**Desk robot arm kit with joystick control**

**Who and why**
- Schools and small training labs order it from our catalogue. Pupils aged 12 and up build the arm, drive it by hand, then program it.

**What it is**
- A free-standing, servo-driven desk arm with a gripper and a joystick controller beside it, sold as a kit.

**Targets**
- Lifts 50 g and picks 30 mm cubes off the bench.
- Reaches at least 190 mm from the swing axis to the middle of the grip.
- Swings through at least 150°.
- A held object stays upright wherever the arm moves it.
- Stands unclamped, without tipping, with the full load anywhere in its reach.
- Base no larger than 160 × 110 mm, to share a desk with a laptop.
- Arm no heavier than 250 g, controller excluded.
- Runs on 5 V and draws no more than 15 W, even with every motor blocked.
- One switch stops all motors.
- The buyer builds it with hand tools; no soldering and no liquid glue.

**Must fit**
- 9 g hobby servos, which customers stock as spares: body 23 × 12 mm, 32.2 mm over the ears, 21-tooth 4.8 mm spline, 180° travel. Each holds 0.1 N m, stalls at 0.157 N m and then takes 0.7 A.
- The Uno R3 controller board, 68.6 × 53.3 mm. From its corner, the 3.2 mm holes lie at (13.97, 2.54), (15.24, 50.8), (66.04, 7.62) and (66.04, 35.56) mm.

**Use**
- Indoors, in lessons, with frequent blocked motors and rough handling of the sticks.

**Volume and maker**
- 2,000 kits a year.
- We are a small sheet-cutting and kit-packing shop. We have no moulding tools, and two people pack every kit.

---

**What 50 g at arm's length asks of a 9 g servo**

The servo is given, so the arm must live within 0.1 N m held. I estimate the claw with its servo at 29 g, the forearms and rods at 18 g and the upper arm at 17 g; all three are to be weighed.

Take a plain chain with the elbow servo on the upper arm. At 190 mm from the swing axis the load is 175 mm from a shoulder set 15 mm forward, and the claw's weight about 135 mm. That needs 9.81 × (0.05 × 0.175 + 0.029 × 0.135) = 0.124 N m before the links are counted. It is too much.

If the elbow servo sits on the turret and sets the forearm's angle through a parallelogram, the shoulder only lifts the elbow point. The load's distance beyond the elbow no longer counts against it.

| Choice | Option | Result |
|---|---|---|
| Elbow drive | Servo on the upper arm | Shoulder needs over 0.124 N m: out |
| | **Servo on the turret, crank and push rod** | Shoulder needs 0.073 N m |
| Keeping the load upright | Fifth servo at the wrist | 5 × 0.7 A × 5 V = 17.5 W: over 15 W |
| | **Two levelling rods and a triangle** | No motor, no current |
| Sheet | 5 mm | About 130 g of cut sheet becomes 215 g, the arm 325 g: over 250 g |
| | **3 mm** | Arm 240 g |
| Material | Plywood | Plies split beside screw holes with 2 mm of wall |
| | **Acrylic** | Takes an M3 thread directly; cracking at such thin walls to be tested |

**Links and drives**

Upper arm and forearm are both 80 mm. The upper arm travels from 28° to 138° above level, the forearm from −80° to 25°. The firmware keeps them 25° to 150° apart, because the parallelogram folds flat near 0° and 180°. With the upper arm at 28° and the forearm at 3°, the reach is 15 + 70.6 + 79.9 + 52.5 = 218 mm.

| Axis | Needs | Has |
|---|---|---|
| Shoulder, at 28° | 9.81 × (0.097 × 0.0706 + 0.017 × 0.035) = 0.073 N m | 0.1 N m held |
| Elbow, forearm level | 9.81 × 0.079 × 0.08 = 0.062 N m, about 0.07 with the links | 0.1 N m held |
| Base | Friction and starting loads only | 0.1 N m held |
| Grip on a 30 mm cube | 0.49 N / (2 × 0.6) = 0.41 N a pad, on rubber | 2.3 N before friction |

The crank and the forearm's tail are 35 mm. At 25° between the arms the push rod's lever is 35 × sin 25° = 14.8 mm, so a stalled servo puts 0.157 / 0.0148 = 10.6 N into it. A 7 × 3 mm rod 80 mm long buckles at π² × 3,000 × 15.75 / 80² = 73 N.

**A claw that stays level**

One rod runs from the shoulder wall to a triangle on the elbow, a second from the triangle to an upright on the claw. Each makes a parallelogram. The front pins stand 9.5 mm forward and 17 mm up, square to a forearm at −29°, near the middle of its travel. At both ends the lever is still over 11 mm, and the load's 0.49 N × 52.5 mm puts about 2.3 N into the rod.

**Grip**

An 8.5 mm crank and a 17 mm link turn a 12 mm lever under one jaw; 13-tooth gears of module 1.25 swing the other. At 45° a jaw the clear width at the rear of the pads is 47 mm.

The pads are set at 24° to the fingers, so that they lie flat on a 30 mm cube, 5 mm to either side of its middle. Pads that met flat when closed would splay there and hold the cube by its rear corners, at least 7 mm behind its middle. 50 g would turn it with 0.49 × 7 = 3.4 N mm, and smooth 3 mm edges hold at most 2 × 0.3 × 1.1 × 1.5 = 1 N mm.

On the cube, the link acts 8.5 mm from the servo axis and 11.9 mm from the jaw pivot. Each pad presses with 0.1 × 11.9 / 8.5 / 2 / 0.03 = 2.3 N before friction. I count on 0.85 N after it, to be tested. The pads are faced with 1 mm self-adhesive rubber. At a friction of 0.6 they resist turning with about 2 × 0.6 × 0.85 × 2.5 = 2.5 N mm, so the cube may sit some 4 mm off their middle.

**A low turret on a narrow base**

The base plate is 145 × 110 mm. The yaw servo hangs under a deck on four screws, and its body dips through a diamond opening to 1.5 mm above the bench. That holds the shoulder at 63 mm. The turret is screwed to a cross horn on the servo's own shaft. A separate turntable bearing would be stiffer, but would add height and parts to pack. The two turret walls stand 45 mm apart and slot onto a floor and two cross plates.

A 30 g steel counterweight is screwed under the turret floor, on 1 mm washers that keep it off the cross plate. It reaches 62 mm behind the swing axis and swings with the arm. The controller stands 10 mm from the base, clear of it.

**Pieces and how they are made**

| Pieces | Material | Process |
|---|---|---|
| 34 plates: base, turret, arms, rods, claw, controller plate | 3 mm acrylic, masking left on | Laser-cut |
| Counterweight | 3 mm steel, zinc-plated | Bought, laser-cut to our drawing |
| Joystick shield | FR4, 1.6 mm | Two-layer board, soldered in the shop |
| Servos, horns, screws, nuts, spacers, rubber pads, controller, sticks, plugs | Bought | – |

Printing 68,000 pieces a year is too slow for two people, and moulding needs tools that we lack. Laser cutting makes every part flat, so depth comes from stacking:
- Slots are 0.3 mm wider than the tabs, for sheet up to 8 % too thick; tab corners have 0.6 mm chamfers.
- A pivot screw runs in a 3.3 mm hole and forms its thread in a 2.6 mm hole in the next plate, which replaces a lock nut.
- Most plates that turn on each other have 0.2 mm of play. The idle arm has 0.8 mm to its bracket, to take up thick sheet.
- On the base, shoulder and elbow servos the ears are clamped by a loose collar over 2.4 mm spacers. The ears are 2.5 mm thick, so an eager pupil can bend the collar only 0.1 mm.

**Power, sticks and leads**

Four stalled servos take 2.8 A and the logic 0.05 A: 14.3 W. A 5 V, 4 A adapter feeds the shield through a 3 A fuse and a slide switch that cuts the servos only. A blocked servo turns 0.7 × 5 = 3.5 W into heat, and the fuse lets that pass. How long it survives is to be tested, and a cut-off that senses the current must be added to the shield, as the firmware can't tell that a servo is blocked. The shield's 5.5 × 2.5 mm socket refuses the controller's own 2.1 mm plug. The shield carries two thumb sticks 38 mm apart and four keyed servo headers. Only 32 plugged pins hold it down, so for rough handling it needs screws, which aren't in the model yet.

The base servo's lead reaches the controller directly. The other three run through 500 mm extensions, tied to the shoulder wall and laid in a loop behind the base, which gives slack for the swing.

**Building it, and replacing a servo**

1. Posts, deck, yaw servo and feet; then the turret floor with its horn and counterweight, bracket and cross plates.
2. The shoulder wall, built aside with its servo, driven arm and web; then the idle arm, rear rod, triangle and forearms.
3. The elbow wall with its servo, crank and push rod.
4. The claw, built aside with its rubber pads and hung on the forearms; then controller and leads.

A horn fits its spline only in steps of 360 / 21 = 17°, so the firmware stores a trim for each servo. A turret wall comes off with two screws once its linkage is freed, and brings its servo with it.

**Check against the brief**

| Target | Verdict |
|---|---|
| 50 g | Met on drive torque; grip after friction to be tested |
| 30 mm cubes off the bench | Met by the sums: the claw reaches and spans them between about 145 and 180 mm from the swing axis, and each pad has 0.85 N for the 0.41 N that 50 g needs; the grip is to be tested, and the claw's lead raised |
| Reach 190 mm | Met: 218 mm ahead, with the wrist 105 mm up, and 192 mm to the sides if the weighed masses allow it |
| Swing 150° | Met: 180°, less up to 9° of trim |
| Object stays upright | Met for 30 mm cubes by geometry: the claw stays level, and the pads lie flat across the cube's middle. Other widths may tip, as below; tilt from pivot play, and of the object between the pads, to be tested |
| No tipping, full load, whole reach | Not shown at rest: 9 % in hand on estimated masses. Missed if the arm sags after the stop switch, as below; in motion to be tested |
| Base 160 × 110 mm | Met: 145 × 110 mm |
| 250 g | Not shown until a kit is weighed: 240 g, and about 6 g of extension lead that hangs on the arm, leave 4 g for sheet up to 3 % too thick. If it weighs more, the turret walls need windows. Sheet 8 % too thick would add 130 × 0.08 = 10 g and miss, so sheet over 3.09 mm is kept out of the arm |
| 5 V, 15 W | Met: 14.3 W |
| One switch | Met; with no brakes, how far the arm sags is to be tested |
| Hand tools, no solder or liquid glue | Met: screwdrivers, pliers for the post nuts, self-adhesive feet and pads |

Tipping to the sides sets the base's width and the counterweight. On a 95 mm plate without a counterweight, I estimate that 50 g would tip the arm at 135 mm to the side. On the 110 mm plate the feet bear 54 mm from the centre line. With 50 g held 192 mm to the side:
- Load, claw and forearms pull the arm over with 50 × 138 + 29 × 94 + 18 × 19 = 9,970 g mm.
- Base, turret, upper arm and counterweight hold it with 74 × 54 + 72 × 53 + 17 × 5 + 30 × 99 = 10,870 g mm.

That is 9 % more, and the arm tips at about 200 mm. The masses are estimates without the hanging leads: once they are weighed, the sum sets the side limit. Straight ahead the feet bear 92 mm from the swing axis and hold nearly twice the pull. The firmware stops the claw 192 mm from the centre line, loaded or not. A quick swing or a sudden stop could use up the 9 %, so with the pads more than 120 mm out the firmware keeps the swing to 60° a second and eases every start and stop. The sag after the stop switch can't be eased. If the upper arm sinks from 56° to 28° with the forearm level, the claw moves from 192 to 218 mm out, past the point of tipping. The firmware must apply the side limit to the furthest point that the arm can sink to, not only to where it is, and the sag belongs in the tipping test.

Other trade-offs:
- The claw's drive hangs below the jaws, so the pads go no lower than about 20 mm above the bench. Flat objects can't be picked up. With the wrist at its lowest, 27 mm up, the claw's lead as drawn hangs 32 mm below it and must be led higher.
- The pads lie flat only on a width of 30 mm. They hold thinner objects by their front edges and wider ones by their rear edges, so these may tip unless they are gripped at their middle. This stays open: swivelling pads would cure it, and are needed unless the buyer, still to be asked, wants only 30 mm cubes held.
- The yaw servo's shaft is the turret's only bearing, so the turret will lean a little. The lean at full reach is to be measured, and may call for a turntable bearing.
- Pivots run on screw threads without bushes, and will wear.

Two tests hold up the release: the grip on a 50 g cube, and the arm moving that cube 192 mm to the side and sagging there after the stop switch. So do the changes named above.

design.py (build123d, millimetres) builds the pieces and their assembly, and ends with product, the parts list, where each made piece names the folder of its shop programs. Its other words: bodies: what moves as one, the first standing still; joins: how the copies of a body hold; joints: a tree, each at 0 in the pose drawn; holds_by: the pair that keeps a setting, or hand, or load; flexible: thin and springy; loops: pins that close a linkage; couples: gears, screws, belts and cables; cables: drawn only; order: each copy with the way it comes from, and how far; show: about six seconds of the product at work; beside: lies by the product; in_place: wound, tied or threaded where it sits; yearly: how many are made in a year; spec: the ratings, loads, sizes and flows of such a product; drives: what moves each axis; tools: tool points with their payload. Part 1 of 2:

FILE: design.py
"""Four-servo desk arm: a kit of laser-cut 3 mm acrylic, with its joystick controller."""

from math import acos, atan2, cos, degrees, dist, pi, radians, sin, tan

from build123d import *


# Sheet, fits and screws
T = 3  # black acrylic with its brown masking left on
FIT = 0.3  # a slot over its tab, a pocket over its nut; the sheet may be 8 % thick
PLAY = 0.2  # between two plates that turn on each other
HEAD_PLAY = 0.1  # under the head of a pivot screw; set by turning the screw
BRACKET_PLAY = 0.8  # idle arm to bracket: takes up sheet that is 8 % thick and a servo that is 0.35 short
TAB_LEAD = 0.6  # chamfer that leads a tab into its slot
M3 = 3
RUN_D = 3.3  # an M3 screw turns freely
FORM_D = 2.6  # an M3 screw forms its own thread, and the friction locks it
NUT_AF, NUT_H = 5.5, 2.4  # ISO 4032 M3
NUT_DEPTH, T_SLOT_DEPTH = 3.5, 9.5  # from the plate's edge
RING_D = 8
WASHER_D, WASHER_T = 7, 1  # lets an M3 x 10 fill the wrist upright and stop short of the servo
CAPTIVE_BORE = 3.1  # washers and collar spacers have three thin lips here, which grip the screw

# SG90-class servo: z = 0 under the ears, z along the output
SERVO_L, SERVO_W = 23, 12
SERVO_EARS, EAR_T, EAR_PITCH = 32.2, 2.5, 27.8
SERVO_DOWN, SERVO_UP, SERVO_BOSS = 16, 6.5, 10.5
SERVO_MID = -5.5  # middle of the case, from the output
LEAD_Z = -12
WIRE = 1.2
SPLINE_D, SPLINE_ROOT, SPLINE_TEETH, SPLINE_TOP = 4.8, 4.3, 21, 13.7
WINDOW_L, WINDOW_W = SERVO_L + 0.3, SERVO_W + 0.4
NOTCH_L, NOTCH_W = 2, 5  # lets the lead through a collar
HUB_D, HUB_LOW, HORN_UNDER, HORN_TOP = 7, 11.3, 14.5, 16
HORN_SEAT = 14.9  # under the centre screw's head
HORN_REACH, HORN_TIP_R, HORN_SCREW_R = 14, 2, 11.5
HORN_PILOT = 1.4  # opened up for the pointed screw
SHORT_ARM = 6.5  # the cross horn's long arms lie along the arm, for its overhang, and these across it
HUB_HOLE, HORN_SCREW_HOLE = HUB_D + 0.3, 2.3
COLLAR_L, COLLAR_W, COLLAR_R, COLLAR_SCREW = 36.5, 25, 11.5, 9.25
COLLAR_SPRING = 0.1  # a collar bends this far onto its spacers, and then presses the ears with 20 N, at 14 MPa
SPACER_D, SPACER_T = 6, EAR_T - COLLAR_SPRING

# Base; the yaw axis is x = y = 0
FOOT_D, FOOT_H = 10, 3  # at the very edge of the long sides
BASE_L, BASE_W, BASE_R, BASE_REAR = 145, 110, 10, -47
DECK, DECK_R, POST_PITCH, POST_L = 50, 2.5, 44, 20
BASE_X = BASE_REAR + BASE_L / 2
DECK_Z = FOOT_H + POST_L - T
UNO_HOLES = [(13.97, 2.54), (15.24, 50.8), (66.04, 7.62), (66.04, 35.56)]  # Arduino Uno R3 pattern
UNO_HOLE_D = 3.2
UNO_ON_BASE = (90.5, 34)  # the pattern's corner

# Turret; its heights count from the floor's underside
FLOOR_Z = DECK_Z - EAR_T + HORN_TOP
FLOOR_L, FLOOR_NOTCH, FLOOR_NOTCH_X = 45, 20, -2.5
FOOT_SLOT = 6  # for the bracket's feet
WALL_IN = 22.5
WALL_OUT = WALL_IN + T
WALL_L, WALL_LOW, WALL_TOP, WALL_R = 60, -2.5, 42, 3
WALL_CHAMFER_Z = 40  # where the shoulder wall's rear edge leans in
TIE_HOLE, TIE_X, TIE_PITCH = 2.7, -19, 5.5
TIE_W, TIE_T, TIE_HEAD = 2.5, 1, (4.7, 5, 3.6)  # cable tie on the shoulder wall
CROSS_IN, CROSS_H, CROSS_TAB = 24, 19, 6
CROSS_X = CROSS_IN + T / 2
BRACKET_TAB, BRACKET_R = 10, 6.5
BRACKET_ARCH = 14  # over the horn screws
SHOULDER_X, SHOULDER_H = 15, 29.5
# Steel counterweight under the floor: a slab behind the turret, on two legs
WEIGHT_REAR, WEIGHT_L, WEIGHT_W, WEIGHT_T = -62, 47.5, 43, 3
WEIGHT_SLAB, WEIGHT_GAP = 22, 29  # the slab's depth, and the gap between the legs
WEIGHT_SCREWS = [(-18, -18), (-18, 18)]

# Linkage
LINK, TAIL = 80, 35
ARM_W, FOREARM_W, ROD_W = 12, 8, 7
ELBOW_BOSS_R, CRANK_BOSS_R, BLEND_R = 5, 6, 6
REAR_CORNER, FRONT_CORNER = (-35, 17.5), (9.5, 17)  # the triangle's holes, from the elbow
CORNER_R = 3.75
TRIANGLE_SIDES = (12, 60, 60)  # hollow radii: front, top, rear
WEB_FROM, WEB_TO = 8, 69.5  # along the upper arm
IDLE_TABS = [(12, 8), (66.5, 6)]  # middle, length
DRIVEN_TABS = [(25, 8), (66.5, 6)]
IDLE_SCREW, DRIVEN_SCREW = 47.5, 35
WEB_WINDOWS, WEB_WINDOW = (23, 57), 8
WEB_RELIEF = (12, 10)  # the corner cut back for the horn

# Layers across the arm, each by its face toward +y
SERVO_Y = WALL_OUT + EAR_T
DRIVEN_ARM_Y = SERVO_Y - HORN_UNDER + T
SHORT_FOREARM_Y = DRIVEN_ARM_Y + PLAY + T
TRIANGLE_Y = SHORT_FOREARM_Y + PLAY + T
REAR_ROD_Y = WALL_IN - T
CRANK_Y = HORN_UNDER - SERVO_Y
PUSH_ROD_Y = CRANK_Y + PLAY + T
LONG_FOREARM_Y = PUSH_ROD_Y + PLAY + T
IDLE_ARM_Y = LONG_FOREARM_Y + PLAY + T
BRACKET_Y = IDLE_ARM_Y + BRACKET_PLAY + T
WEB_W = DRIVEN_ARM_Y - T - IDLE_ARM_Y

# Claw; its origin is on the wrist axis, in the middle of the servo
CLAW_Y = SHORT_FOREARM_Y - 3 * T - SERVO_W / 2 - HEAD_PLAY
CLAW_L, CLAW_W, CLAW_R, CLAW_NOSE = 37, 23, 3, 26.5
CLAW_SCREWS = (31, 16.6)  # a driver passes the upright
INSERT_L, INSERT_BAR = 12, 24
INSERT_SPAN = SERVO_W + 2 * (T + FIT)
RELIEF_W, RELIEF_DEPTH = 2.4, 0.3  # engraved in collar and plate, where the wrist screws pass between them
UPRIGHT_ROOT, UPRIGHT_R = (-1.5, 0), 3.2
JAW_X, JAW_Y, JAW_PIN = 22.5, 8.5, 10.5
MODULE, JAW_TEETH, SHIFT, PRESSURE, THINNING = 1.25, 13, 0.3, 20, 0.1
CUBE, PAD_L, PAD_T, PAD_ANGLE = 30, 10, 1, 24  # the rubber pads lie flat on a cube when each jaw is this far open
FINGER_ARC = 38  # no teeth within this angle of the finger
CLAW_LEVER_W = 7
# The bar under the near finger is a lever, fixed to the jaw by the finger's screw and the pivot screw.
# A short crank and a link behind it push its end squarely
CLAW_CRANK, CLAW_LINK, LEVER_ARM, LEVER_ANGLE = 8.5, 17, 12, 110
JAW_Z = -EAR_T / 2 - T - PLAY  # top faces
LEVER_Z = JAW_Z - 2 * T
CLAW_CRANK_Z = EAR_T / 2 - HORN_UNDER + T
CLAW_LINK_Z = LEVER_Z - T - PLAY

# Controller and joystick shield, from the Uno's corner; they stand behind the turret
PITCH, PIN, PIN_HOLE, PIN_OUT, PIN_TAIL = 2.54, 0.64, 1.0, 6, 3  # 0.1 inch headers
CONTACT = 0.6  # a socket's spring contact, free
PCB = 1.6
UNO_L, UNO_W, UNO_TAILS, SOCKET_H = 68.6, 53.3, 2, 8.5
UNO_ROWS = [(30.226, 50.8, 10), (54.61, 50.8, 8), (36.83, 2.54, 8), (57.15, 2.54, 6)]  # Uno R3 headers: middle, pins
UNO_AT, UNO_TURN = (-28, 130), 180  # clear of the counterweight's sweep
TRAY_L, TRAY_W, TRAY_R, TRAY_MID = 80, 74, 6, (35, 28)  # the plate under the controller
STANDOFF_L = 8
UNO_Z = FOOT_H + T + STANDOFF_L
SHIELD_Z = PCB + SOCKET_H + PITCH
SHIELD_W, SHIELD_R = 64, 2
SHIELD_NOTCH = (12, 33.7)  # clears the USB socket
STICKS = [(18, 21), (56, 21)]  # the pads stay 5 apart when both lean inward
STICK_BOX, STICK_PIVOT, STICK_TILT = 16, 8, 20
STICK_LEGS = [(x, y) for x in (-6.3, 6.3) for y in (-5, 5)]
STICK_POTS = [[(9.5, k * 2.5) for k in (-1, 0, 1)], [(k * 2.5, 9.5) for k in (-1, 0, 1)]]
STICK_BUTTON = [(x, y) for y in (-8.5, -13) for x in (-3.25, 3.25)]
SWITCH_AT, SWITCH_BOX, SWITCH_TRAVEL = (44, 44), (12.7, 6.9, 8), 4
SWITCH_PINS, SWITCH_HOLE = [(k * 4.7, 0) for k in (-1, 0, 1)], 1.6
JACK_AT, JACK_SLOT = (55, 42), (3, 1)  # 5.5 x 2.5 barrel socket, which the Uno's 5.5 x 2.1 plug doesn't enter
JACK_TABS = [((0, 0), 90), ((6, 0), 90), ((3, 4.7), 0)]
SERVO_HEADERS = [(19 + 5.5 * k, 58) for k in range(4)]
PLUG_L, PLUG_W, PLUG_T, PLUG_KEY = 14, 7.8, 2.6, 0.7  # JR-type servo plug
SOCKET_L, SOCKET_DEPTH, SOCKET_WALL = 14, 7, 0.7

# Pose and travel
SHOULDER_ANGLE, FOREARM_ANGLE, JAW_ANGLE = 65, -37, 13  # above level; each jaw open
YAW_TRAVEL, SHOULDER_TRAVEL, FOREARM_TRAVEL = (-90, 90), (28, 138), (-80, 25)
JAW_TRAVEL = (0, 45)  # at 0 the pads' front edges all but meet, and they stop the jaws; the servo may press on, to take up the play of pins and teeth
GRIP_REACH = 30  # from the jaw pivots to the middle of the pads

# Limits that the controller's program keeps
ARMS_APART = (25, 150)  # from forearm to upper arm
LEAN_BACK, LEAN_FOREARM = 120, 10  # with the upper arm further back, the forearm rises no higher
LOWEST_WRIST = 27  # the claw drive clears the base
SIDE_REACH = 192  # of the pads from the base's centre line
FAR_OUT, SLOW_SWING = 120, 60  # with the pads further out, the arm swings no faster, in degrees a second


def polar(start, length, angle):
    return (start[0] + length * cos(radians(angle)), start[1] + length * sin(radians(angle)))


def heading(a, b):
    return degrees(atan2(b[1] - a[1], b[0] - a[0]))


def moved(point, by):
    return (point[0] + by[0], point[1] + by[1])


def apex(a, from_a, b, from_b):
    """The point at these distances from a and b, to the right of the line from a to b."""
    span = dist(a, b)
    return polar(a, from_a, heading(a, b) - degrees(acos((span**2 + from_a**2 - from_b**2) / (2 * span * from_a))))


def lever_pin(opening):
    return polar(JAW_PIVOT, LEVER_ARM, -LEVER_ANGLE - opening)


def claw_crank_pin(opening):
    return apex(CLAW_AXIS, CLAW_CRANK, lever_pin(opening), CLAW_LINK)


def grip_angle(opening):
    """How far the claw servo turns from the pose as drawn, until each jaw stands this far open."""
    return CLAW_CRANK_ANGLE - heading(CLAW_AXIS, claw_crank_pin(opening))


SHOULDER = (SHOULDER_X, FLOOR_Z + SHOULDER_H)
ELBOW = polar(SHOULDER, LINK, SHOULDER_ANGLE)
WRIST = polar(ELBOW, LINK, FOREARM_ANGLE)
CRANK_PIN, TAIL_PIN = polar(SHOULDER, -TAIL, FOREARM_ANGLE), polar(ELBOW, -TAIL, FOREARM_ANGLE)
WALL_PIN, REAR_PIN = moved(SHOULDER, REAR_CORNER), moved(ELBOW, REAR_CORNER)
FRONT_PIN, UPRIGHT_PIN = moved(ELBOW, FRONT_CORNER), moved(WRIST, FRONT_CORNER)
CLAW_AXIS, JAW_PIVOT = (-SERVO_MID, 0), (JAW_X, -JAW_Y)
JAW_DRIVE, CLAW_PIN = lever_pin(JAW_ANGLE), claw_crank_pin(JAW_ANGLE)
CLAW_CRANK_ANGLE = heading(CLAW_AXIS, CLAW_PIN)
PAD_MID = polar(polar((0, 0), GRIP_REACH, PAD_ANGLE), CUBE / 2 - JAW_Y + PAD_T, PAD_ANGLE - 90)  # middle of a pad's back, from the jaw's pivot
FINGER = [(0, -3.5), (9, -3.5), (17, -6.5), (36.5, 3.9), polar(PAD_MID, PAD_L / 2, PAD_ANGLE), polar(PAD_MID, -16, PAD_ANGLE), (11.5, 4.2), (0, 4.2)]
YAW_HORN_SCREWS = [(-HORN_SCREW_R, 0), (HORN_SCREW_R, 0), (0, -SHORT_ARM), (0, SHORT_ARM)]
POSTS = [(SERVO_MID + x * POST_PITCH / 2, y * POST_PITCH / 2) for x in (-1, 1) for y in (-1, 1)]


# Shared outlines

def bar_outline(length, width):
    with BuildSketch() as bar:
        with Locations((length / 2, 0)):
            SlotCenterToCenter(length, width)
    return bar.sketch


def bossed_outline(start, end, width, boss_r):
    """A bar along x with a round boss blended into it at the origin."""
    with BuildSketch() as bar:
        with Locations(((start + end) / 2, 0)):
            SlotCenterToCenter(end - start, width)
        Circle(boss_r)
        fillet([v for v in bar.vertices() if abs(abs(v.Y) - width / 2) < 1e-6 and abs(v.X) < boss_r], BLEND_R)
    return bar.sketch


def tab_corners(outline, axis):
    """The corners of the tabs that stand out furthest, both ways along this axis."""
    rows = outline.vertices().group_by(axis)
    return rows[0] + rows[-1]


def servo_opening(screw_d):
    """Window for the case, and the two holes of the collar screws; the origin is the servo's output."""
    with BuildSketch() as opening:
        with Locations((SERVO_MID, 0)):
            Rectangle(WINDOW_L, WINDOW_W)
            with GridLocations(0, 2 * COLLAR_SCREW, 1, 2):
                Circle(screw_d / 2)
    return opening.sketch


def t_slot():
    """Runs in along +x from a plate's edge: for an M3 x 12 screw and its ISO 4032 nut."""
    with BuildSketch() as slot:
        Rectangle(T_SLOT_DEPTH, RUN_D, align=(Align.MIN, Align.CENTER))
        with Locations((NUT_DEPTH, 0)):
            Rectangle(NUT_H + FIT, NUT_AF + FIT, align=(Align.MIN, Align.CENTER))
    return slot.sketch


def wall_openings(side):
    """Everything that is cut through both turret walls; side is -1 for the elbow wall and 1 for the shoulder wall."""
    notch = -side * FLOOR_NOTCH_X
    with BuildSketch() as openings:
        with Locations((SHOULDER_X, SHOULDER_H)):
            add(servo_opening(FORM_D))
        with Locations((TIE_X, SHOULDER_H)):
            with GridLocations(0, TIE_PITCH, 1, 2):
                Rectangle(TIE_HOLE, TIE_HOLE)
        with Locations((-CROSS_X, CROSS_H / 2), (CROSS_X, CROSS_H / 2)):
            Circle(RUN_D / 2)
            with GridLocations(0, CROSS_H - CROSS_TAB, 1, 2):
                Rectangle(T + FIT, CROSS_TAB + FIT)
        for start, end in ((-FLOOR_L / 2, notch - FLOOR_NOTCH / 2), (notch + FLOOR_NOTCH / 2, FLOOR_L / 2)):
            with Locations(((start + end) / 2, T / 2)):
                Rectangle(end - start + FIT, T + FIT)
    return openings.sketch


def web_openings(tabs, screw):
    with BuildSketch() as openings:
        for middle, length in tabs:
            with Locations((middle, 0)):
                Rectangle(length + FIT, T + FIT)
        with Locations((screw, 0)):
            Circle(RUN_D / 2)
    return openings.sketch


def horn_openings():
    with BuildSketch() as openings:
        Circle(HUB_HOLE / 2)
        with Locations((HORN_SCREW_R, 0)):
            Circle(HORN_SCREW_HOLE / 2)
    return openings.sketch


def claw_opening(screw_d):
    """Window for the servo and both inserts, and the four holes of the clamping screws."""
    with BuildSketch() as opening:
        Rectangle(WINDOW_L, WINDOW_W)
        Rectangle(INSERT_L + FIT, INSERT_SPAN)
        with GridLocations(*CLAW_SCREWS, 2, 2):
            Circle(screw_d / 2)
    return opening.sketch


def insert_outline():
    """A block as high as the claw stack, with a bar that is clamped between collar and plate."""
    with BuildSketch() as insert:
        Rectangle(INSERT_L, EAR_T + 2 * T)
        chamfer(insert.vertices(), TAB_LEAD)
        Rectangle(INSERT_BAR, EAR_T)
    return insert.sketch


def jaw_outline(phase):
    """Finger along +x on an involute gear; phase is the share of a pitch by which a tooth leads the line of centres."""
    pitch_r = MODULE * JAW_TEETH / 2
    base_r, tip_r, root_r = pitch_r * cos(radians(PRESSURE)), pitch_r + MODULE * (1 + SHIFT), pitch_r - MODULE * (1.25 - SHIFT)
    thickness = MODULE * (pi / 2 + 2 * SHIFT * tan(radians(PRESSURE))) - THINNING

    def flank(r, side):
        involute = lambda a: tan(a) - a
        half = thickness / (2 * pitch_r) + involute(radians(PRESSURE)) - involute(acos(min(base_r / r, 1)))
        return polar((0, 0), r, side * degrees(half))

    with BuildSketch() as tooth:
        with BuildLine():
            for side in (-1, 1):
                Line((0, 0), flank(base_r, side))
                ThreePointArc(*[flank(r, side) for r in (base_r, (base_r + tip_r) / 2, tip_r)])
            Line(flank(tip_r, -1), flank(tip_r, 1))
        make_face()
    angles = [(90 + (k + phase) * 360 / JAW_TEETH) % 360 for k in range(JAW_TEETH)]
    with BuildSketch() as jaw:
        Circle(root_r)
        Polygon(*FINGER, align=None)
        with Locations(*[Rot(0, 0, a) for a in angles if FINGER_ARC < a < 360 - FINGER_ARC]):
            add(tooth.sketch)
        Circle(FORM_D / 2, mode=Mode.SUBTRACT)
    return jaw.sketch


# Cut pieces

def make_base_plate():
    with BuildPart() as base:
        with BuildSketch():
            with Locations((BASE_X, 0)):
                RectangleRounded(BASE_L, BASE_W, BASE_R)
            with Locations((SERVO_MID, 0)):
                RectangleRounded(DECK, DECK, DECK_R, rotation=45, mode=Mode.SUBTRACT)
            with Locations(*POSTS):
                Circle(RUN_D / 2, mode=Mode.SUBTRACT)
            with Locations(*[(UNO_ON_BASE[0] - v, UNO_ON_BASE[1] - u) for u, v in UNO_HOLES]):
                Circle(UNO_HOLE_D / 2, mode=Mode.SUBTRACT)
        extrude(amount=T)
    return base.part


def make_deck():
    with BuildPart() as deck:
        with BuildSketch():
            with Locations((SERVO_MID, 0)):
                RectangleRounded(DECK, DECK, DECK_R)
            add(servo_opening(FORM_D), mode=Mode.SUBTRACT)
            with Locations(*POSTS):
                Circle(FORM_D / 2, mode=Mode.SUBTRACT)
        extrude(amount=T)
    return deck.part


def make_servo_collar():
    with BuildPart() as collar:
        with BuildSketch():
            with Locations((SERVO_MID, 0)):
                RectangleRounded(COLLAR_L, COLLAR_W, COLLAR_R)
            add(servo_opening(RUN_D), mode=Mode.SUBTRACT)
            with Locations((SERVO_MID + WINDOW_L / 2, 0)):
                Rectangle(2 * NOTCH_L, NOTCH_W, mode=Mode.SUBTRACT)
        extrude(amount=T)
    return collar.part


def make_turret_floor():
    with BuildPart() as floor:
        with BuildSketch() as outline:
            Rectangle(FLOOR_L, 2 * WALL_OUT)
            with Locations((FLOOR_NOTCH_X, -WALL_OUT), (-FLOOR_NOTCH_X, WALL_OUT)):
                Rectangle(FLOOR_NOTCH, 2 * T, mode=Mode.SUBTRACT)
            chamfer(tab_corners(outline, Axis.Y), TAB_LEAD)
            with Locations((-FLOOR_L / 2, BRACKET_Y - T / 2), (FLOOR_L / 2, BRACKET_Y - T / 2)):
                Rectangle(2 * FOOT_SLOT, T + FIT, mode=Mode.SUBTRACT)
            with Locations(*WEIGHT_SCREWS):
                Circle(FORM_D / 2, mode=Mode.SUBTRACT)
            with Locations((0, 0), *YAW_HORN_SCREWS):  # the middle screw centres the floor and clamps it on the horn's hub
                Circle(HORN_SCREW_HOLE / 2, mode=Mode.SUBTRACT)
        extrude(amount=T)
    return floor.part


def make_counterweight():
    with BuildPart() as weight:
        with BuildSketch():
            with Locations((WEIGHT_REAR, 0)):
                RectangleRounded(WEIGHT_L, WEIGHT_W, WALL_R, align=(Align.MIN, Align.CENTER))
            with Locations((WEIGHT_REAR + WEIGHT_SLAB, 0)):
                Rectangle(WEIGHT_L, WEIGHT_GAP, align=(Align.MIN, Align.CENTER), mode=Mode.SUBTRACT)
            with Locations(*WEIGHT_SCREWS):
                Circle(RUN_D / 2, mode=Mode.SUBTRACT)
        extrude(amount=WEIGHT_T)
    return weight.part


def make_elbow_wall():
    with BuildPart() as wall:
        with BuildSketch():
            with Locations((0, (WALL_LOW + WALL_TOP) / 2)):
                RectangleRounded(WALL_L, WALL_TOP - WALL_LOW, WALL_R)
            add(wall_openings(-1), mode=Mode.SUBTRACT)
        extrude(amount=T)
    return wall.part


def make_shoulder_wall():
    pivot = moved((SHOULDER_X, SHOULDER_H), REAR_CORNER)
    peak = moved(pivot, (-WALL_R, CORNER_R))
    with BuildPart() as wall:
        with BuildSketch() as outline:
            Polygon((-WALL_L / 2, WALL_LOW), (WALL_L / 2, WALL_LOW), (WALL_L / 2, WALL_TOP), peak, (-WALL_L / 2, WALL_CHAMFER_Z), align=None)
            fillet(outline.vertices(), WALL_R)
            add(wall_openings(1), mode=Mode.SUBTRACT)
            with Locations(pivot):
                Circle(FORM_D / 2, mode=Mode.SUBTRACT)
        extrude(amount=T)
    return wall.part


def make_cross_plate():
    with BuildPart() as plate:
        with BuildSketch() as outline:
            Rectangle(2 * WALL_OUT, CROSS_H)
            with GridLocations(2 * WALL_OUT, 0, 2, 1):
                Rectangle(2 * T, CROSS_H - 2 * CROSS_TAB, mode=Mode.SUBTRACT)
            chamfer(tab_corners(outline, Axis.X), TAB_LEAD)
            with Locations(Pos(-WALL_IN, 0), Pos(WALL_IN, 0) * Rot(0, 0, 180)):
                add(t_slot(), mode=Mode.SUBTRACT)
            with Locations((BRACKET_Y - T / 2, 0)):
                Rectangle(T + FIT, BRACKET_TAB + FIT, mode=Mode.SUBTRACT)
        extrude(amount=T)
    return plate.part


def make_pivot_bracket():
    pivot = (SHOULDER_X, SHOULDER_H)
    rear, front = (-CROSS_IN, CROSS_H), (CROSS_IN, CROSS_H)
    touch = lambda corner, side: polar(pivot, BRACKET_R, heading(pivot, corner) + side * degrees(acos(BRACKET_R / dist(pivot, corner))))
    with BuildPart() as bracket:
        with BuildSketch() as outline:
            with BuildLine():
                Polyline(touch(rear, -1), rear, (-CROSS_IN, 0), (CROSS_IN, 0), front, touch(front, 1))
                RadiusArc(touch(front, 1), touch(rear, -1), -BRACKET_R)
            make_face()
            with Locations((0, CROSS_H / 2)):
                Rectangle(2 * (CROSS_IN + T), BRACKET_TAB)
            Rectangle(FLOOR_L - 2 * FOOT_SLOT + FIT, 2 * T, mode=Mode.SUBTRACT)  # straddles the floor
            chamfer(tab_corners(outline, Axis.X) + outline.vertices().group_by(Axis.Y)[0], TAB_LEAD)
            with Locations((0, T)):
                Circle(BRACKET_ARCH, mode=Mode.SUBTRACT)
            with Locations(pivot):
                Circle(FORM_D / 2, mode=Mode.SUBTRACT)
        extrude(amount=T)
    return bracket.part


def make_driven_arm():
    with BuildPart() as arm:
        with BuildSketch():
            add(bar_outline(LINK, ARM_W))
            add(horn_openings(), mode=Mode.SUBTRACT)
            add(web_openings(DRIVEN_TABS, DRIVEN_SCREW), mode=Mode.SUBTRACT)
            with Locations((LINK, 0)):
                Circle(FORM_D / 2, mode=Mode.SUBTRACT)
        extrude(amount=T)
    return arm.part


def make_idle_arm():
    with BuildPart() as arm:
        with BuildSketch():
            add(bar_outline(LINK, ARM_W))
            add(web_openings(IDLE_TABS, IDLE_SCREW), mode=Mode.SUBTRACT)
            Circle(RUN_D / 2, mode=Mode.SUBTRACT)  # the pivot screw comes from this side, where a driver reaches it
            with Locations((LINK, 0)):
                Circle(FORM_D / 2, mode=Mode.SUBTRACT)
        extrude(amount=T)
    return arm.part


def make_arm_web():
    with BuildPart() as web:
        with BuildSketch() as outline:
            Polygon((WEB_FROM, 0), (WEB_TO, 0), (WEB_TO, WEB_W), (WEB_FROM + WEB_RELIEF[0], WEB_W), (WEB_FROM, WEB_W - WEB_RELIEF[1]), align=None)
            for tabs, y in ((IDLE_TABS, -T / 2), (DRIVEN_TABS, WEB_W + T / 2)):
                for middle, length in tabs:
                    with Locations((middle, y)):
                        Rectangle(length, T)
            chamfer(tab_corners(outline, Axis.Y), TAB_LEAD)
            with Locations(Pos(IDLE_SCREW, 0) * Rot(0, 0, 90), Pos(DRIVEN_SCREW, WEB_W) * Rot(0, 0, -90)):
                add(t_slot(), mode=Mode.SUBTRACT)
            with Locations(*[(x, WEB_W / 2) for x in WEB_WINDOWS]):
                Rectangle(WEB_WINDOW, WEB_WINDOW, mode=Mode.SUBTRACT)
        extrude(amount=T)
    return web.part


def make_elbow_crank():
    with BuildPart() as crank:
        with BuildSketch():
            add(bossed_outline(0, TAIL, ROD_W, CRANK_BOSS_R))
            add(horn_openings(), mode=Mode.SUBTRACT)
            with Locations((TAIL, 0)):
                Circle(FORM_D / 2, mode=Mode.SUBTRACT)
        extrude(amount=T)
    return crank.part


def make_rod():
    with BuildPart() as rod:
        with BuildSketch():
            add(bar_outline(LINK, ROD_W))
            with Locations((0, 0), (LINK, 0)):
                Circle(RUN_D / 2, mode=Mode.SUBTRACT)
        extrude(amount=T)
    return rod.part


def make_long_forearm():
    with BuildPart() as forearm:
        with BuildSketch():
            add(bossed_outline(-TAIL, LINK, FOREARM_W, ELBOW_BOSS_R))
            with Locations((0, 0), (LINK, 0)):
                Circle(RUN_D / 2, mode=Mode.SUBTRACT)
            with Locations((-TAIL, 0)):
                Circle(FORM_D / 2, mode=Mode.SUBTRACT)
        extrude(amount=T)
    return forearm.part


def make_short_forearm():
    with BuildPart() as forearm:
        with BuildSketch():
            add(bossed_outline(0, LINK, FOREARM_W, ELBOW_BOSS_R))
            with Locations((0, 0), (LINK, 0)):
                Circle(RUN_D / 2, mode=Mode.SUBTRACT)
        extrude(amount=T)
    return forearm.part


def make_triangle():
    corners = [((0, 0), ELBOW_BOSS_R), (FRONT_CORNER, CORNER_R), (REAR_CORNER, CORNER_R)]
    sides = []
    for (a, ra), (b, rb), hollow in zip(corners, corners[1:] + corners[:1], TRIANGLE_SIDES):
        centre = apex(a, ra + hollow, b, rb + hollow)
        sides.append((polar(a, ra, heading(a, centre)), polar(b, rb, heading(b, centre)), hollow))
    with BuildPart() as triangle:
        with BuildSketch():
            with BuildLine():
                for k, (start, end, hollow) in enumerate(sides):
                    side = RadiusArc(start, end, hollow)
                    TangentArc(end, sides[(k + 1) % 3][0], tangent=side % 1)
            make_face()
            Circle(RUN_D / 2, mode=Mode.SUBTRACT)
            with Locations(FRONT_CORNER, REAR_CORNER):
                Circle(FORM_D / 2, mode=Mode.SUBTRACT)
        extrude(amount=T)
    return triangle.part


def make_spacer_ring():
    with BuildPart() as ring:
        with BuildSketch():
            Circle(RING_D / 2)
            Circle(RUN_D / 2, mode=Mode.SUBTRACT)
        extrude(amount=T)
    return ring.part


def make_claw_collar():
    with BuildPart() as collar:
        with BuildSketch():
            RectangleRounded(CLAW_L, CLAW_W, CLAW_R)
            add(claw_opening(RUN_D), mode=Mode.SUBTRACT)
            with Locations((WINDOW_L / 2, 0)):
                Rectangle(2 * NOTCH_L, NOTCH_W, mode=Mode.SUBTRACT)
        extrude(amount=T)
        with BuildSketch(Plane.XY.offset(T)):
            Rectangle(RELIEF_W, CLAW_W)
        extrude(amount=-RELIEF_DEPTH, mode=Mode.SUBTRACT)
    return collar.part


def make_claw_plate():
    with BuildPart() as plate:
        with BuildSketch():
            with Locations((-CLAW_L / 2, 0)):
                RectangleRounded(CLAW_L / 2 + CLAW_NOSE, CLAW_W, CLAW_R, align=(Align.MIN, Align.CENTER))
            add(claw_opening(FORM_D), mode=Mode.SUBTRACT)
            with Locations((JAW_X, -JAW_Y), (JAW_X, JAW_Y)):
                Circle(RUN_D / 2, mode=Mode.SUBTRACT)
        extrude(amount=T)
        with BuildSketch(Plane.XY.offset(T)):
            Rectangle(RELIEF_W, CLAW_W)
        extrude(amount=-RELIEF_DEPTH, mode=Mode.SUBTRACT)
    return plate.part


def make_wrist_insert():
    with BuildPart() as insert:
        with BuildSketch():
            add(insert_outline())
            Circle(FORM_D / 2, mode=Mode.SUBTRACT)
        extrude(amount=T)
    return insert.part


def make_wrist_upright():
    with BuildPart() as upright:
        with BuildSketch():
            add(insert_outline())
            with Locations(Location(UPRIGHT_ROOT, heading(UPRIGHT_ROOT, FRONT_CORNER))):
                add(bar_outline(dist(UPRIGHT_ROOT, FRONT_CORNER), 2 * UPRIGHT_R))
            with Locations((0, 0), FRONT_CORNER):
                Circle(FORM_D / 2, mode=Mode.SUBTRACT)
        extrude(amount=T)
    return upright.part


def make_driven_jaw():
    with BuildPart() as jaw:
        with BuildSketch():
            add(jaw_outline(0.25))
            with Locations((JAW_PIN, 0)):
                Circle(FORM_D / 2, mode=Mode.SUBTRACT)
        extrude(amount=T)
    return jaw.part


def make_idle_jaw():
    with BuildPart() as jaw:
        with BuildSketch():
            add(mirror(jaw_outline(-0.25), Plane.XZ, mode=Mode.PRIVATE))
        extrude(amount=T, dir=(0, 0, 1))
    return jaw.part


def make_jaw_spacer():
    with BuildPart() as spacer:
        with BuildSketch():
            add(bar_outline(JAW_PIN, RING_D))
            with Locations((0, 0), (JAW_PIN, 0)):
                Circle(FORM_D / 2, mode=Mode.SUBTRACT)
        extrude(amount=T)
    return spacer.part


def make_jaw_lever():
    finger, drive = (JAW_PIN, 0), polar((0, 0), LEVER_ARM, -LEVER_ANGLE)
    with BuildPart() as lever:
        with BuildSketch():
            Polygon((0, 0), drive, finger, align=None)
            offset(amount=CLAW_LEVER_W / 2)
            with Locations((0, 0), drive):
                Circle(FORM_D / 2, mode=Mode.SUBTRACT)
            with Locations(finger):
                Circle(RUN_D / 2, mode=Mode.SUBTRACT)
        extrude(amount=T)
    return lever.part


def make_claw_crank():  # the horn lies on its tail, clear of the link
    with BuildPart() as crank:
        with BuildSketch():
            add(bossed_outline(-CLAW_CRANK, HORN_SCREW_R, CLAW_LEVER_W, CRANK_BOSS_R))
            add(horn_openings(), mode=Mode.SUBTRACT)
            with Locations((-CLAW_CRANK, 0)):
                Circle(FORM_D / 2, mode=Mode.SUBTRACT)
        extrude(amount=T)
    return crank.part


def make_claw_link():
    with BuildPart() as link:
        with BuildSketch():
            add(bar_outline(CLAW_LINK, CLAW_LEVER_W))
            with Locations((0, 0), (CLAW_LINK, 0)):
                Circle(RUN_D / 2, mode=Mode.SUBTRACT)
        extrude(amount=T)
    return link.part


def make_controller_plate():  # covers the solder tails, and stands on four feet
    with BuildPart() as plate:
        with BuildSketch():
            with Locations(TRAY_MID):
                RectangleRounded(TRAY_L, TRAY_W, TRAY_R)
            with Locations(*UNO_HOLES):
                Circle(UNO_HOLE_D / 2, mode=Mode.SUBTRACT)
        extrude(amount=T)
    return plate.part


# Joystick shield

def pin_row(count):
    return [((k - (count - 1) / 2) * PITCH, 0) for k in range(count)]


def shield_outline():
    with BuildSketch() as outline:
        Rectangle(UNO_L, SHIELD_W, align=(Align.MIN, Align.MIN))
        with Locations((0, SHIELD_W)):
            Rectangle(*SHIELD_NOTCH, align=(Align.MIN, Align.MAX), mode=Mode.SUBTRACT)
        fillet(outline.vertices(), SHIELD_R)
    return outline.sketch


def make_joystick_shield():
    with BuildPart() as shield:
        with BuildSketch():
            add(shield_outline())
            for x, y, count in UNO_ROWS:
                with Locations(*[moved((x, y), pin) for pin in pin_row(count)]):
                    Circle(PIN_HOLE / 2, mode=Mode.SUBTRACT)
            with Locations(*SERVO_HEADERS):
                with GridLocations(0, PITCH, 1, 3):
                    Circle(PIN_HOLE / 2, mode=Mode.SUBTRACT)
            with Locations(*STICKS):
                with Locations(*STICK_LEGS, *STICK_POTS[0], *STICK_POTS[1], *STICK_BUTTON):
                    Circle(PIN_HOLE / 2, mode=Mode.SUBTRACT)
            with Locations(*[moved(SWITCH_AT, at) for at in SWITCH_PINS]):
                Circle(SWITCH_HOLE / 2, mode=Mode.SUBTRACT)
            with Locations(*[Location(moved(JACK_AT, at), angle) for at, angle in JACK_TABS]):
                SlotOverall(*JACK_SLOT, mode=Mode.SUBTRACT)
        extrude(amount=PCB)
    return shield.part


# Bought parts

UP, DOWN = (Align.CENTER, Align.CENTER, Align.MIN), (Align.CENTER, Align.CENTER, Align.MAX)


def spline_outline():
    """The 21-tooth spline of SG90 servos."""
    with BuildSketch() as spline:
        Polygon(*[polar((0, 0), (SPLINE_ROOT if k % 2 else SPLINE_D) / 2, k * 180 / SPLINE_TEETH) for k in range(2 * SPLINE_TEETH)], align=None)
    return spline.sketch


def make_servo_case():
    seam, boss_d, cover_d, cover_x, ear_hole = 0.25, 11.6, 5.6, -6.4, 2
    label_l, label_h, label_z, cap_panel, sunk = 18, 8.5, -5.5, (16, 8), 0.2
    with BuildPart() as case:
        with BuildSketch(Plane.XY.offset(-SERVO_DOWN)):
            with Locations((SERVO_MID, 0)):
                RectangleRounded(SERVO_L, SERVO_W, 0.8)
        extrude(amount=SERVO_DOWN + SERVO_UP)
        chamfer(case.edges().group_by(Axis.Z)[0], 0.4)
        for z in (LEAD_Z + WIRE, -2 * seam):  # seams of the bottom cap and the gear cover
            with BuildSketch(Plane.XY.offset(z)):
                with Locations((SERVO_MID, 0)):
                    Rectangle(SERVO_L + 1, SERVO_W + 1)
                    RectangleRounded(SERVO_L - 2 * seam, SERVO_W - 2 * seam, 0.6, mode=Mode.SUBTRACT)
            extrude(amount=seam, mode=Mode.SUBTRACT)
        with BuildSketch():
            with Locations((SERVO_MID, 0)):
                RectangleRounded(SERVO_EARS, SERVO_W, 1)
                with GridLocations(EAR_PITCH, 0, 2, 1):
                    Circle(ear_hole / 2, mode=Mode.SUBTRACT)
                with GridLocations(SERVO_EARS, 0, 2, 1):
                    Rectangle(SERVO_EARS - EAR_PITCH, 1.2, mode=Mode.SUBTRACT)
        extrude(amount=EAR_T)
        with BuildSketch(Plane.XY.offset(SERVO_UP)):
            Circle(boss_d / 2)
            with Locations((cover_x, 0)):
                Circle(cover_d / 2)
        extrude(amount=SERVO_BOSS - SERVO_UP)
        with Locations((0, 0, SERVO_BOSS)):
            Hole(SPLINE_D / 2 + 0.05, SERVO_BOSS - SERVO_UP)
        with Locations((SERVO_MID + SERVO_L / 2, 0, LEAD_Z)):
            Box(3, 3 * WIRE + 0.4, WIRE + 0.4, mode=Mode.SUBTRACT)  # the lead leaves here
        with Locations((SERVO_MID, -SERVO_W / 2, label_z), (SERVO_MID, SERVO_W / 2, label_z)):
            Box(label_l, 2 * sunk, label_h, mode=Mode.SUBTRACT)  # panels for the labels
        with BuildSketch(Plane.XY.offset(-SERVO_DOWN)):  # ribbed panel in the bottom cap
            with Locations((SERVO_MID, 0)):
                RectangleRounded(*cap_panel, 1)
                with Locations((cap_panel[0] / 4, 0)):
                    with GridLocations(1.4, 0, 4, 1):
                        Rectangle(0.6, cap_panel[1] - 2, mode=Mode.SUBTRACT)
        extrude(amount=sunk, mode=Mode.SUBTRACT)
        with BuildSketch(Plane.XY.offset(-SERVO_DOWN)):  # heads of the four case screws, sunk in the bottom cap
            with Locations((SERVO_MID, 0)):
                with GridLocations(SERVO_L - 3.4, SERVO_W - 3.4, 2, 2):
                    Circle(1.2)
                    Circle(0.9, mode=Mode.SUBTRACT)
                    Rectangle(1.1, 0.3)
                    Rectangle(0.3, 1.1)
        extrude(amount=0.5, mode=Mode.SUBTRACT)
    return case.part


def make_servo_output():
    with BuildPart() as output:
        with Locations((0, 0, SERVO_UP + 0.1)):
            Cylinder(SPLINE_D / 2, SERVO_BOSS - SERVO_UP, align=UP)
        with BuildSketch(Plane.XY.offset(SERVO_BOSS)):
            add(spline_outline())
        extrude(amount=SPLINE_TOP - SERVO_BOSS)
        with Locations((0, 0, SPLINE_TOP)):
            Hole(1, 4.5)  # M2
    return output.part


def horn(cross):
    with BuildPart() as part:
        with Locations((0, 0, HUB_LOW)):
            Cylinder(HUB_D / 2, HORN_TOP - HUB_LOW, align=UP)
        with BuildSketch(Plane.XY.offset(HORN_UNDER)):
            with PolarLocations(0, 2 if cross else 1):
                Polygon((0, -2.9), (HORN_REACH, -HORN_TIP_R), (HORN_REACH, HORN_TIP_R), (0, 2.9), align=None)
                with Locations((HORN_REACH, 0)):
                    Circle(HORN_TIP_R)
                with Locations(*[(HORN_SCREW_R + 2.5 * k, 0) for k in (-2, -1, 1)]):
                    Circle(0.5, mode=Mode.SUBTRACT)
                with Locations((HORN_SCREW_R, 0)):
                    Circle(HORN_PILOT / 2, mode=Mode.SUBTRACT)
            if cross:
                SlotCenterToCenter(2 * SHORT_ARM, 2 * HORN_TIP_R, rotation=90)
                with GridLocations(0, 2 * SHORT_ARM, 1, 2):
                    Circle(HORN_PILOT / 2, mode=Mode.SUBTRACT)
        extrude(amount=HORN_TOP - HORN_UNDER)
        with BuildSketch(Plane.XY.offset(HUB_LOW)):
            add(spline_outline())
        extrude(amount=SPLINE_TOP - HUB_LOW, mode=Mode.SUBTRACT)
        with Locations((0, 0, HORN_TOP)):
            CounterBoreHole(1.1, 2.3, HORN_TOP - HORN_SEAT)
    return part.part


def make_single_horn():
    return horn(cross=False)


def make_cross_horn():
    return horn(cross=True)


def pan_screw(d, length, head_d, head_h, point=0.0):
    """Pan head with a cross recess; point is the length of a tapping screw's tip."""
    tip = (d / 10, -length, point) if point else (0.38 * d, -length, 0.12 * d)
    with BuildPart() as screw:
        with BuildSketch(Plane.XZ):
            with BuildLine():
                Polyline((0.28 * head_d, head_h), (0, head_h), (0, -length), tip[:2], (d / 2, tip[2] - length), (d / 2, 0), (head_d / 2, 0), (head_d / 2, 0.45 * head_h))
                RadiusArc((head_d / 2, 0.45 * head_h), (0.28 * head_d, head_h), -0.3 * head_d)
            make_face()
        revolve(axis=Axis.Z)
        for plane in (Plane.XZ, Plane.YZ):
            with BuildSketch(plane):
                Polygon((-0.27 * head_d, head_h), (-0.08 * head_d, 0.25 * head_h), (0.08 * head_d, 0.25 * head_h), (0.27 * head_d, head_h), align=None)
            extrude(amount=0.06 * head_d, both=True, mode=Mode.SUBTRACT)
    return screw.part


def make_m3_screw(length):
    return pan_screw(M3, length, 5.6, 2.4)


def make_m2_screw(length):
    return pan_screw(2, length, 4, 1.6)


def make_horn_screw():
    return pan_screw(2, 6, 3.8, 1.66, point=1.6)


def make_nut():
    corner = NUT_AF / 2 / cos(radians(30))
    with BuildPart() as nut:
        with BuildSketch():
            RegularPolygon(corner, 6)
            Circle(M3 / 2, mode=Mode.SUBTRACT)
        extrude(amount=NUT_H)
        with BuildSketch(Plane.XZ):
            Polygon((0, 0), (NUT_AF / 2 - 0.05, 0), (corner + 0.1, 0.4), (corner + 0.1, NUT_H - 0.4), (NUT_AF / 2 - 0.05, NUT_H), (0, NUT_H), align=None)
        revolve(axis=Axis.Z, mode=Mode.INTERSECT)
    return nut.part


def make_captive_ring(d, t):
    with BuildPart() as ring:
        with BuildSketch():
            Circle(d / 2)
            Circle(CAPTIVE_BORE / 2, mode=Mode.SUBTRACT)
        extrude(amount=t)
    return ring.part


def make_standoff():
    with BuildPart() as standoff:
        Cylinder(0.59 * NUT_AF, STANDOFF_L, align=UP)
        chamfer(standoff.edges().filter_by(GeomType.CIRCLE), 0.08 * NUT_AF)
        with BuildSketch():
            RegularPolygon(NUT_AF / 2, 6, major_radius=False, rotation=30)
            Circle(M3 / 2, mode=Mode.SUBTRACT)
        extrude(amount=STANDOFF_L, mode=Mode.INTERSECT)
    return standoff.part


def make_cable_tie():
    """Drawn closed round the bar between two holes of a wall and three flat leads, which run along x; the wall's outer face is y = 0."""
    bar, leads = TIE_PITCH - TIE_HOLE, 3 * WIRE + 0.4
    with BuildPart() as tie:
        with BuildSketch(Plane.YZ):
            Polygon((-T, -bar / 2), (0, -bar / 2), (0, -leads / 2), (leads, -leads / 2), (leads, leads / 2), (0, leads / 2), (0, bar / 2), (-T, bar / 2), align=None)
            offset(amount=TIE_T)
            with Locations((-T / 2, 0)):
                Rectangle(T, 2 * leads, mode=Mode.SUBTRACT)
                with GridLocations(0, bar + TIE_T, 1, 2):
                    Rectangle(T, TIE_T)
            with Locations((leads / 2, 0)):
                Rectangle(leads, leads, mode=Mode.SUBTRACT)
        extrude(amount=TIE_W / 2, both=True)
        with Locations((0, TIE_HEAD[1] / 2, leads / 2)):
            Box(*TIE_HEAD, align=UP)
    return tie.part


def make_foot():
    with BuildPart() as foot:
        Cone(4.2, FOOT_D / 2, FOOT_H, align=DOWN)
    return foot.part


def make_grip_pad():
    """Self-adhesive rubber; its back is y = 0."""
    with BuildPart() as pad:
        Box(PAD_L, PAD_T, T, align=(Align.CENTER, Align.MIN, Align.MIN))
    return pad.part


def plug_outline(grow):
    """Section of a JR-type servo plug; its two bevelled edges are the key."""
    with BuildSketch() as section:
        Rectangle(PLUG_W + 2 * grow, PLUG_T + 2 * grow)
        chamfer(section.vertices().group_by(Axis.Y)[-1], PLUG_KEY)
    return section.sketch


def make_servo_plug():
    """It mates at z = 0, and its wires leave at the top."""
    with BuildPart() as plug:
        with BuildSketch():
            add(plug_outline(0))
        extrude(amount=PLUG_L)
        with Locations(*pin_row(3)):
            Box(CONTACT, CONTACT, PIN_OUT + 0.5, align=UP, mode=Mode.SUBTRACT)
            with Locations((0, 0, PLUG_L)):
                Box(1.8, 1.8, 2, align=DOWN, mode=Mode.SUBTRACT)
            with Locations((0, -PLUG_T / 2, PIN_OUT)):
                Box(1.5, 0.8, 4, mode=Mode.SUBTRACT)  # windows of the contacts' latches
    return plug.part


def make_extension_socket():
    """The keyed shroud of an extension lead; the plug bottoms at z = 0."""
    with BuildPart() as socket:
        with BuildSketch(Plane.XY.offset(SOCKET_DEPTH - SOCKET_L)):
            Rectangle(PLUG_W + 2 * SOCKET_WALL, PLUG_T + 2 * SOCKET_WALL)
        extrude(amount=SOCKET_L)
        with BuildSketch():
            add(plug_outline(0.05))
            with Locations(*pin_row(3)):
                Rectangle(PIN, PIN, mode=Mode.SUBTRACT)
        extrude(amount=SOCKET_DEPTH, mode=Mode.SUBTRACT)
        with Locations(*pin_row(3)):
            with Locations((0, 0, PIN_OUT)):
                Box(1, 1, SOCKET_DEPTH, align=UP, mode=Mode.SUBTRACT)
            with Locations((0, 0, SOCKET_DEPTH - SOCKET_L)):
                Box(1.8, 1.8, 2, align=UP, mode=Mode.SUBTRACT)
    return socket.part


def make_pin_strip(count):
    with BuildPart() as strip:
        Box(count * PITCH, PITCH, PITCH, align=UP)
        with Locations(*[(x, y, -PIN_TAIL) for x, y in pin_row(count)]):
            Box(PIN, PIN, PIN_TAIL + PITCH + PIN_OUT, align=UP)
    return strip.part


def make_servo_header():
    """Three pins in a shroud that takes a JR-type plug one way only; the plug bottoms one pitch above the board."""
    with BuildPart() as header:
        Box(PLUG_W + 2 * SOCKET_WALL, PLUG_T + 2 * SOCKET_WALL, PITCH + SOCKET_DEPTH, align=UP)
        with BuildSketch(Plane.XY.offset(PITCH)):
            add(plug_outline(0.05))
        extrude(amount=SOCKET_DEPTH, mode=Mode.SUBTRACT)
        with Locations(*[(x, y, -PIN_TAIL) for x, y in pin_row(3)]):
            Box(PIN, PIN, PIN_TAIL + PITCH + PIN_OUT, align=UP)
    return header.part


def make_controller_board():
    with BuildPart() as board:
        with BuildSketch():
            Polygon((0, 0), (66, 0), (66, 2.5), (UNO_L, 5.1), (UNO_L, 37.8), (66, 40.4), (66, 51.8), (64.5, UNO_W), (0, UNO_W), align=None)
            with Locations(*UNO_HOLES):
                Circle(UNO_HOLE_D / 2, mode=Mode.SUBTRACT)
        extrude(amount=PCB)
        for x, y, count in UNO_ROWS:  # solder tails
            with Locations(*[moved((x, y), pin) for pin in pin_row(count)]):
                Box(1, 1, UNO_TAILS, align=DOWN)
        with Locations((3, 7.6), (9, 7.6), (4, 32.1), (4, 44.1)):
            Box(1.5, 1.5, UNO_TAILS, align=DOWN)
    return board.part


def make_controller_fittings():
    """Header sockets, barrel jack, chips, regulator and programming header."""
    with BuildPart() as fittings:
        for x, y, count in UNO_ROWS:
            with Locations((x, y, PCB)):
                Box(count * PITCH, PITCH, SOCKET_H, align=UP)
                with Locations(*[(u, v, SOCKET_H) for u, v in pin_row(count)]):
                    Box(CONTACT, CONTACT, PIN_OUT + 0.5, align=DOWN, mode=Mode.SUBTRACT)
        with Locations((4.6, 7.6, PCB)):
            Box(13, 9, 10.5, align=UP)
            with Locations(Location((-6.5, 0, 6), (0, 90, 0))):
                Cylinder(3.15, 9, align=UP, mode=Mode.SUBTRACT)
                Cylinder(1, 9, align=UP)
        with Locations((46, 24, PCB)):
            Box(7, 7, 1.2, align=UP)
        with Locations((17, 30, PCB)):
            Box(10, 4, 1.6, align=UP)
        with Locations((7, 18, PCB)):
            Box(3.5, 6.5, 1.6, align=UP)
        with Locations((65, 27, PCB)):
            Box(2 * PITCH, 3 * PITCH, PITCH, align=UP)
            with GridLocations(PITCH, PITCH, 2, 3):
                Box(PIN, PIN, PITCH + PIN_OUT, align=UP)
    return fittings.part

def make_controller_cans():
    """USB-B socket, crystals, capacitors and reset button."""
    with BuildPart() as cans:
        with Locations((1.7, 38.1, PCB)):
            Box(16, 12, 10.9, align=UP)
            with Locations((-4, 0, 5.5)):
                Box(8, 8.5, 7.8, mode=Mode.SUBTRACT)
                Box(8, 5.6, 3.2)
        with BuildSketch(Plane.XY.offset(PCB)):
            with Locations((17, 37), Location((55, 24), 90)):
                SlotOverall(10, 4)
        extrude(amount=3.5)
        with Locations((18, 8, PCB), (25, 8, PCB)):
            Cylinder(3.15, 5.4, align=UP)
        with Locations((6, 49, PCB)):
            Box(6, 6, 3, align=UP)
            Cylinder(1.7, 4.5, align=UP)
    return cans.part


def make_joystick():
    """Frame with two 10 k potentiometers and a push button; it stands on z = 0."""
    top = STICK_PIVOT + 3
    with BuildPart() as stick:
        Box(STICK_BOX, STICK_BOX, top, align=UP)
        with Locations((0, 0, STICK_PIVOT)):
            Sphere(4.05, mode=Mode.SUBTRACT)
            Cone(3, 5, top - STICK_PIVOT, align=UP, mode=Mode.SUBTRACT)
        with Locations(Location(STICK_POTS[0][1], 0), Location(STICK_POTS[1][1], 90)):
            Box(3, 9, top, align=UP)
        with Locations((0, -STICK_BOX / 2 - 3)):
            Box(8, 6, 4, align=UP)
            Cylinder(1.7, 5, align=UP)
        with Locations(*STICK_LEGS, *STICK_POTS[0], *STICK_POTS[1], *STICK_BUTTON):
            Cylinder(0.4, PIN_TAIL, align=DOWN)
    return stick.part


def make_joystick_knob():
    """Ball, stem, skirt and thumb pad; the origin is the pivot."""
    skirt_in, skirt_out, rim, neck, stem, pad_r, pad_z = 12.6, 13.6, 3, 4.5, 2, 10, 18
    on = lambda radius, r: (r, (radius**2 - r**2) ** 0.5)
    low = lambda radius: on(radius, rim)[::-1]
    with BuildPart() as knob:
        with BuildSketch(Plane.XZ):
            with BuildLine():
                Polyline(on(skirt_in, stem), (stem, 0), (0, 0), (0, pad_z + 5))
                RadiusArc((0, pad_z + 5), (pad_r, pad_z + 2), 18)
                RadiusArc((pad_r, pad_z + 2), (pad_r - 1, pad_z), 1.5)
                Polyline((pad_r - 1, pad_z), (neck, pad_z - 1), on(skirt_out, neck))
                RadiusArc(on(skirt_out, neck), low(skirt_out), skirt_out)
                Line(low(skirt_out), low(skirt_in))
                RadiusArc(low(skirt_in), on(skirt_in, stem), -skirt_in)
            make_face()
        revolve(axis=Axis.Z)
        Sphere(4)
    return knob.part


def make_stop_switch():
    with BuildPart() as switch:
        Box(*SWITCH_BOX, align=UP)
        with Locations((0, 0, SWITCH_BOX[2])):
            Box(2 * SWITCH_TRAVEL, 3.1, 2, align=DOWN, mode=Mode.SUBTRACT)
        with Locations(*SWITCH_PINS):
            Cylinder(0.6, PIN_TAIL, align=DOWN)
    return switch.part


def make_stop_switch_lever():
    with BuildPart() as lever:
        with Locations((0, 0, SWITCH_BOX[2] - 2)):
            Box(SWITCH_TRAVEL, 3, 6, align=UP)
        chamfer(lever.edges().group_by(Axis.Z)[-1], 0.4)
    return lever.part


# Places

NEAR, FAR = (0, -1, 0), (0, 1, 0)


def upright(point, y, angle=0, facing=NEAR):
    """At (x, z) = point and y, with the piece's z across the arm and its x at this angle above level."""
    return Plane((point[0], y, point[1]), (cos(radians(angle)), 0, sin(radians(angle))), facing).location


def level(point, z, angle=0):
    return Location((*point, z), (0, 0, angle))


FLIP = Rot(180, 0, 0)
CLAW = Pos(WRIST[0], CLAW_Y, WRIST[1])
JAW = CLAW * level(JAW_PIVOT, 0, -JAW_ANGLE)
PADS = [  # on the driven jaw and the idle jaw
    JAW * level(PAD_MID, JAW_Z - T, PAD_ANGLE),
    CLAW * level((JAW_X, JAW_Y), JAW_Z - T, JAW_ANGLE) * level((PAD_MID[0], -PAD_MID[1]), 0, 180 - PAD_ANGLE),
]
TRAY = level(UNO_AT, FOOT_H, UNO_TURN)
UNO = level(UNO_AT, UNO_Z, UNO_TURN)
SHIELD = UNO * Pos(0, 0, SHIELD_Z)
SERVOS = [  # base, shoulder, elbow, claw
    Pos(0, 0, DECK_Z - EAR_T),
    upright(SHOULDER, SERVO_Y),
    upright(SHOULDER, -SERVO_Y, facing=FAR),
    CLAW * level(CLAW_AXIS, EAR_T / 2) * FLIP,
]
OUTPUTS = [servo * Rot(0, 0, turn) for servo, turn in zip(SERVOS, (0, SHOULDER_ANGLE, 180 - FOREARM_ANGLE, 180 - CLAW_CRANK_ANGLE))]
WEB = upright(SHOULDER, IDLE_ARM_Y, SHOULDER_ANGLE) * Rot(-90, 0, 0)
WALL_SCREWS = [((x, FLOOR_Z + CROSS_H / 2), side) for side in (-1, 1) for x in (-CROSS_X, CROSS_X)]
IDLE_WEB_SCREW, DRIVEN_WEB_SCREW = polar(SHOULDER, IDLE_SCREW, SHOULDER_ANGLE), polar(SHOULDER, DRIVEN_SCREW, SHOULDER_ANGLE)
FEET = [(BASE_X + x * (BASE_L / 2 - BASE_R), y * (BASE_W - FOOT_D) / 2) for x in (-1, 1) for y in (-1, 1)]
TRAY_FEET = [moved(TRAY_MID, (x * (TRAY_L / 2 - TRAY_R), y * (TRAY_W / 2 - TRAY_R))) for x in (-1, 1) for y in (-1, 1)]
UNO_SCREWS = [UNO_HOLES[k] for k in (0, 2, 3)]  # the fourth hole is too near a header for a head; its standoff only bears
TIE = (TIE_X, WALL_OUT, FLOOR_Z + SHOULDER_H)
SWITCH = SHIELD * level(SWITCH_AT, PCB)
HEADERS = [SHIELD * level(at, PCB, 90) for at in SERVO_HEADERS]
COUPLINGS = [  # where the shoulder, elbow and claw leads meet their extensions
    upright((-43, 79), -21, 35) * Rot(90, 0, 0),
    upright((-48, 48), -10, 100) * Rot(-90, 0, 0),
    upright((0, 118), CLAW_Y, 100) * Rot(90, 0, 0),
]

if __name__ == "__main__":
    collar, rod, ring, cross_plate, nut, foot = make_servo_collar(), make_rod(), make_spacer_ring(), make_cross_plate(), make_nut(), make_foot()
    case, output, single_horn, centre_screw, horn_screw = make_servo_case(), make_servo_output(), make_single_horn(), make_m2_screw(4), make_horn_screw()
    m3 = {length: make_m3_screw(length) for length in (6, 8, 10, 12, POST_L)}
    washer, spacer, standoff = make_captive_ring(WASHER_D, WASHER_T), make_captive_ring(SPACER_D, SPACER_T), make_standoff()
    plug, socket, servo_header, joystick, knob = make_servo_plug(), make_extension_socket(), make_servo_header(), make_joystick(), make_joystick_knob()
    strips = {count: make_pin_strip(count) for count in (6, 8, 10)}
    pad = make_grip_pad()
    assembly = Compound(children=[
        Pos(0, 0, FOOT_H) * make_base_plate(),  # Base plate-1
        *[level(at, FOOT_H) * foot for at in FEET],  # Foot
        *[level(at, FOOT_H) * FLIP * m3[POST_L] for at in POSTS],  # Post screw
        *[level(at, FOOT_H + T) * nut for at in POSTS],  # Nut
        Pos(0, 0, DECK_Z) * make_deck(),  # Deck-1
        *[servo * case for servo in SERVOS],  # Servo case
        *[place * output for place in OUTPUTS],  # Servo output
        *[servo * Pos(0, 0, -T) * collar for servo in SERVOS[:3]],  # Servo collar
        *[servo * Pos(SERVO_MID, y, -T) * FLIP * m3[8] for servo in SERVOS[:3] for y in (-COLLAR_SCREW, COLLAR_SCREW)],  # Screw M3x8
        *[servo * Pos(SERVO_MID, y) * spacer for servo in SERVOS[:3] for y in (-COLLAR_SCREW, COLLAR_SCREW)],  # Collar spacer
        OUTPUTS[0] * make_cross_horn(),  # Cross horn-1
        *[place * single_horn for place in OUTPUTS[1:]],  # Single horn
        Pos(0, 0, FLOOR_Z + T) * make_m2_screw(8),  # Turret screw-1
        *[place * Pos(0, 0, HORN_SEAT) * centre_screw for place in OUTPUTS[1:]],  # Centre screw
        *[level(at, FLOOR_Z + T) * horn_screw for at in YAW_HORN_SCREWS],  # Horn screw
        *[place * Pos(HORN_SCREW_R, 0, HORN_UNDER - T) * FLIP * horn_screw for place in OUTPUTS[1:]],  # Horn screw
        Pos(0, 0, FLOOR_Z) * make_turret_floor(),  # Turret floor-1
        upright((0, FLOOR_Z), -WALL_IN) * make_elbow_wall(),  # Elbow wall-1
        upright((0, FLOOR_Z), WALL_OUT) * make_shoulder_wall(),  # Shoulder wall-1
        *[Plane.YZ.location * Pos(0, FLOOR_Z + CROSS_H / 2, x - T / 2) * cross_plate for x in (-CROSS_X, CROSS_X)],  # Cross plate
        upright((0, FLOOR_Z), BRACKET_Y) * make_pivot_bracket(),  # Pivot bracket-1
        *[upright(at, side * WALL_OUT, facing=(0, side, 0)) * m3[12] for at, side in WALL_SCREWS],  # Frame screw
        *[upright(at, side * (WALL_IN - NUT_DEPTH), facing=(0, -side, 0)) * nut for at, side in WALL_SCREWS],  # Nut
        upright(SHOULDER, DRIVEN_ARM_Y, SHOULDER_ANGLE) * make_driven_arm(),  # Driven arm-1
        upright(SHOULDER, IDLE_ARM_Y, SHOULDER_ANGLE) * make_idle_arm(),  # Idle arm-1
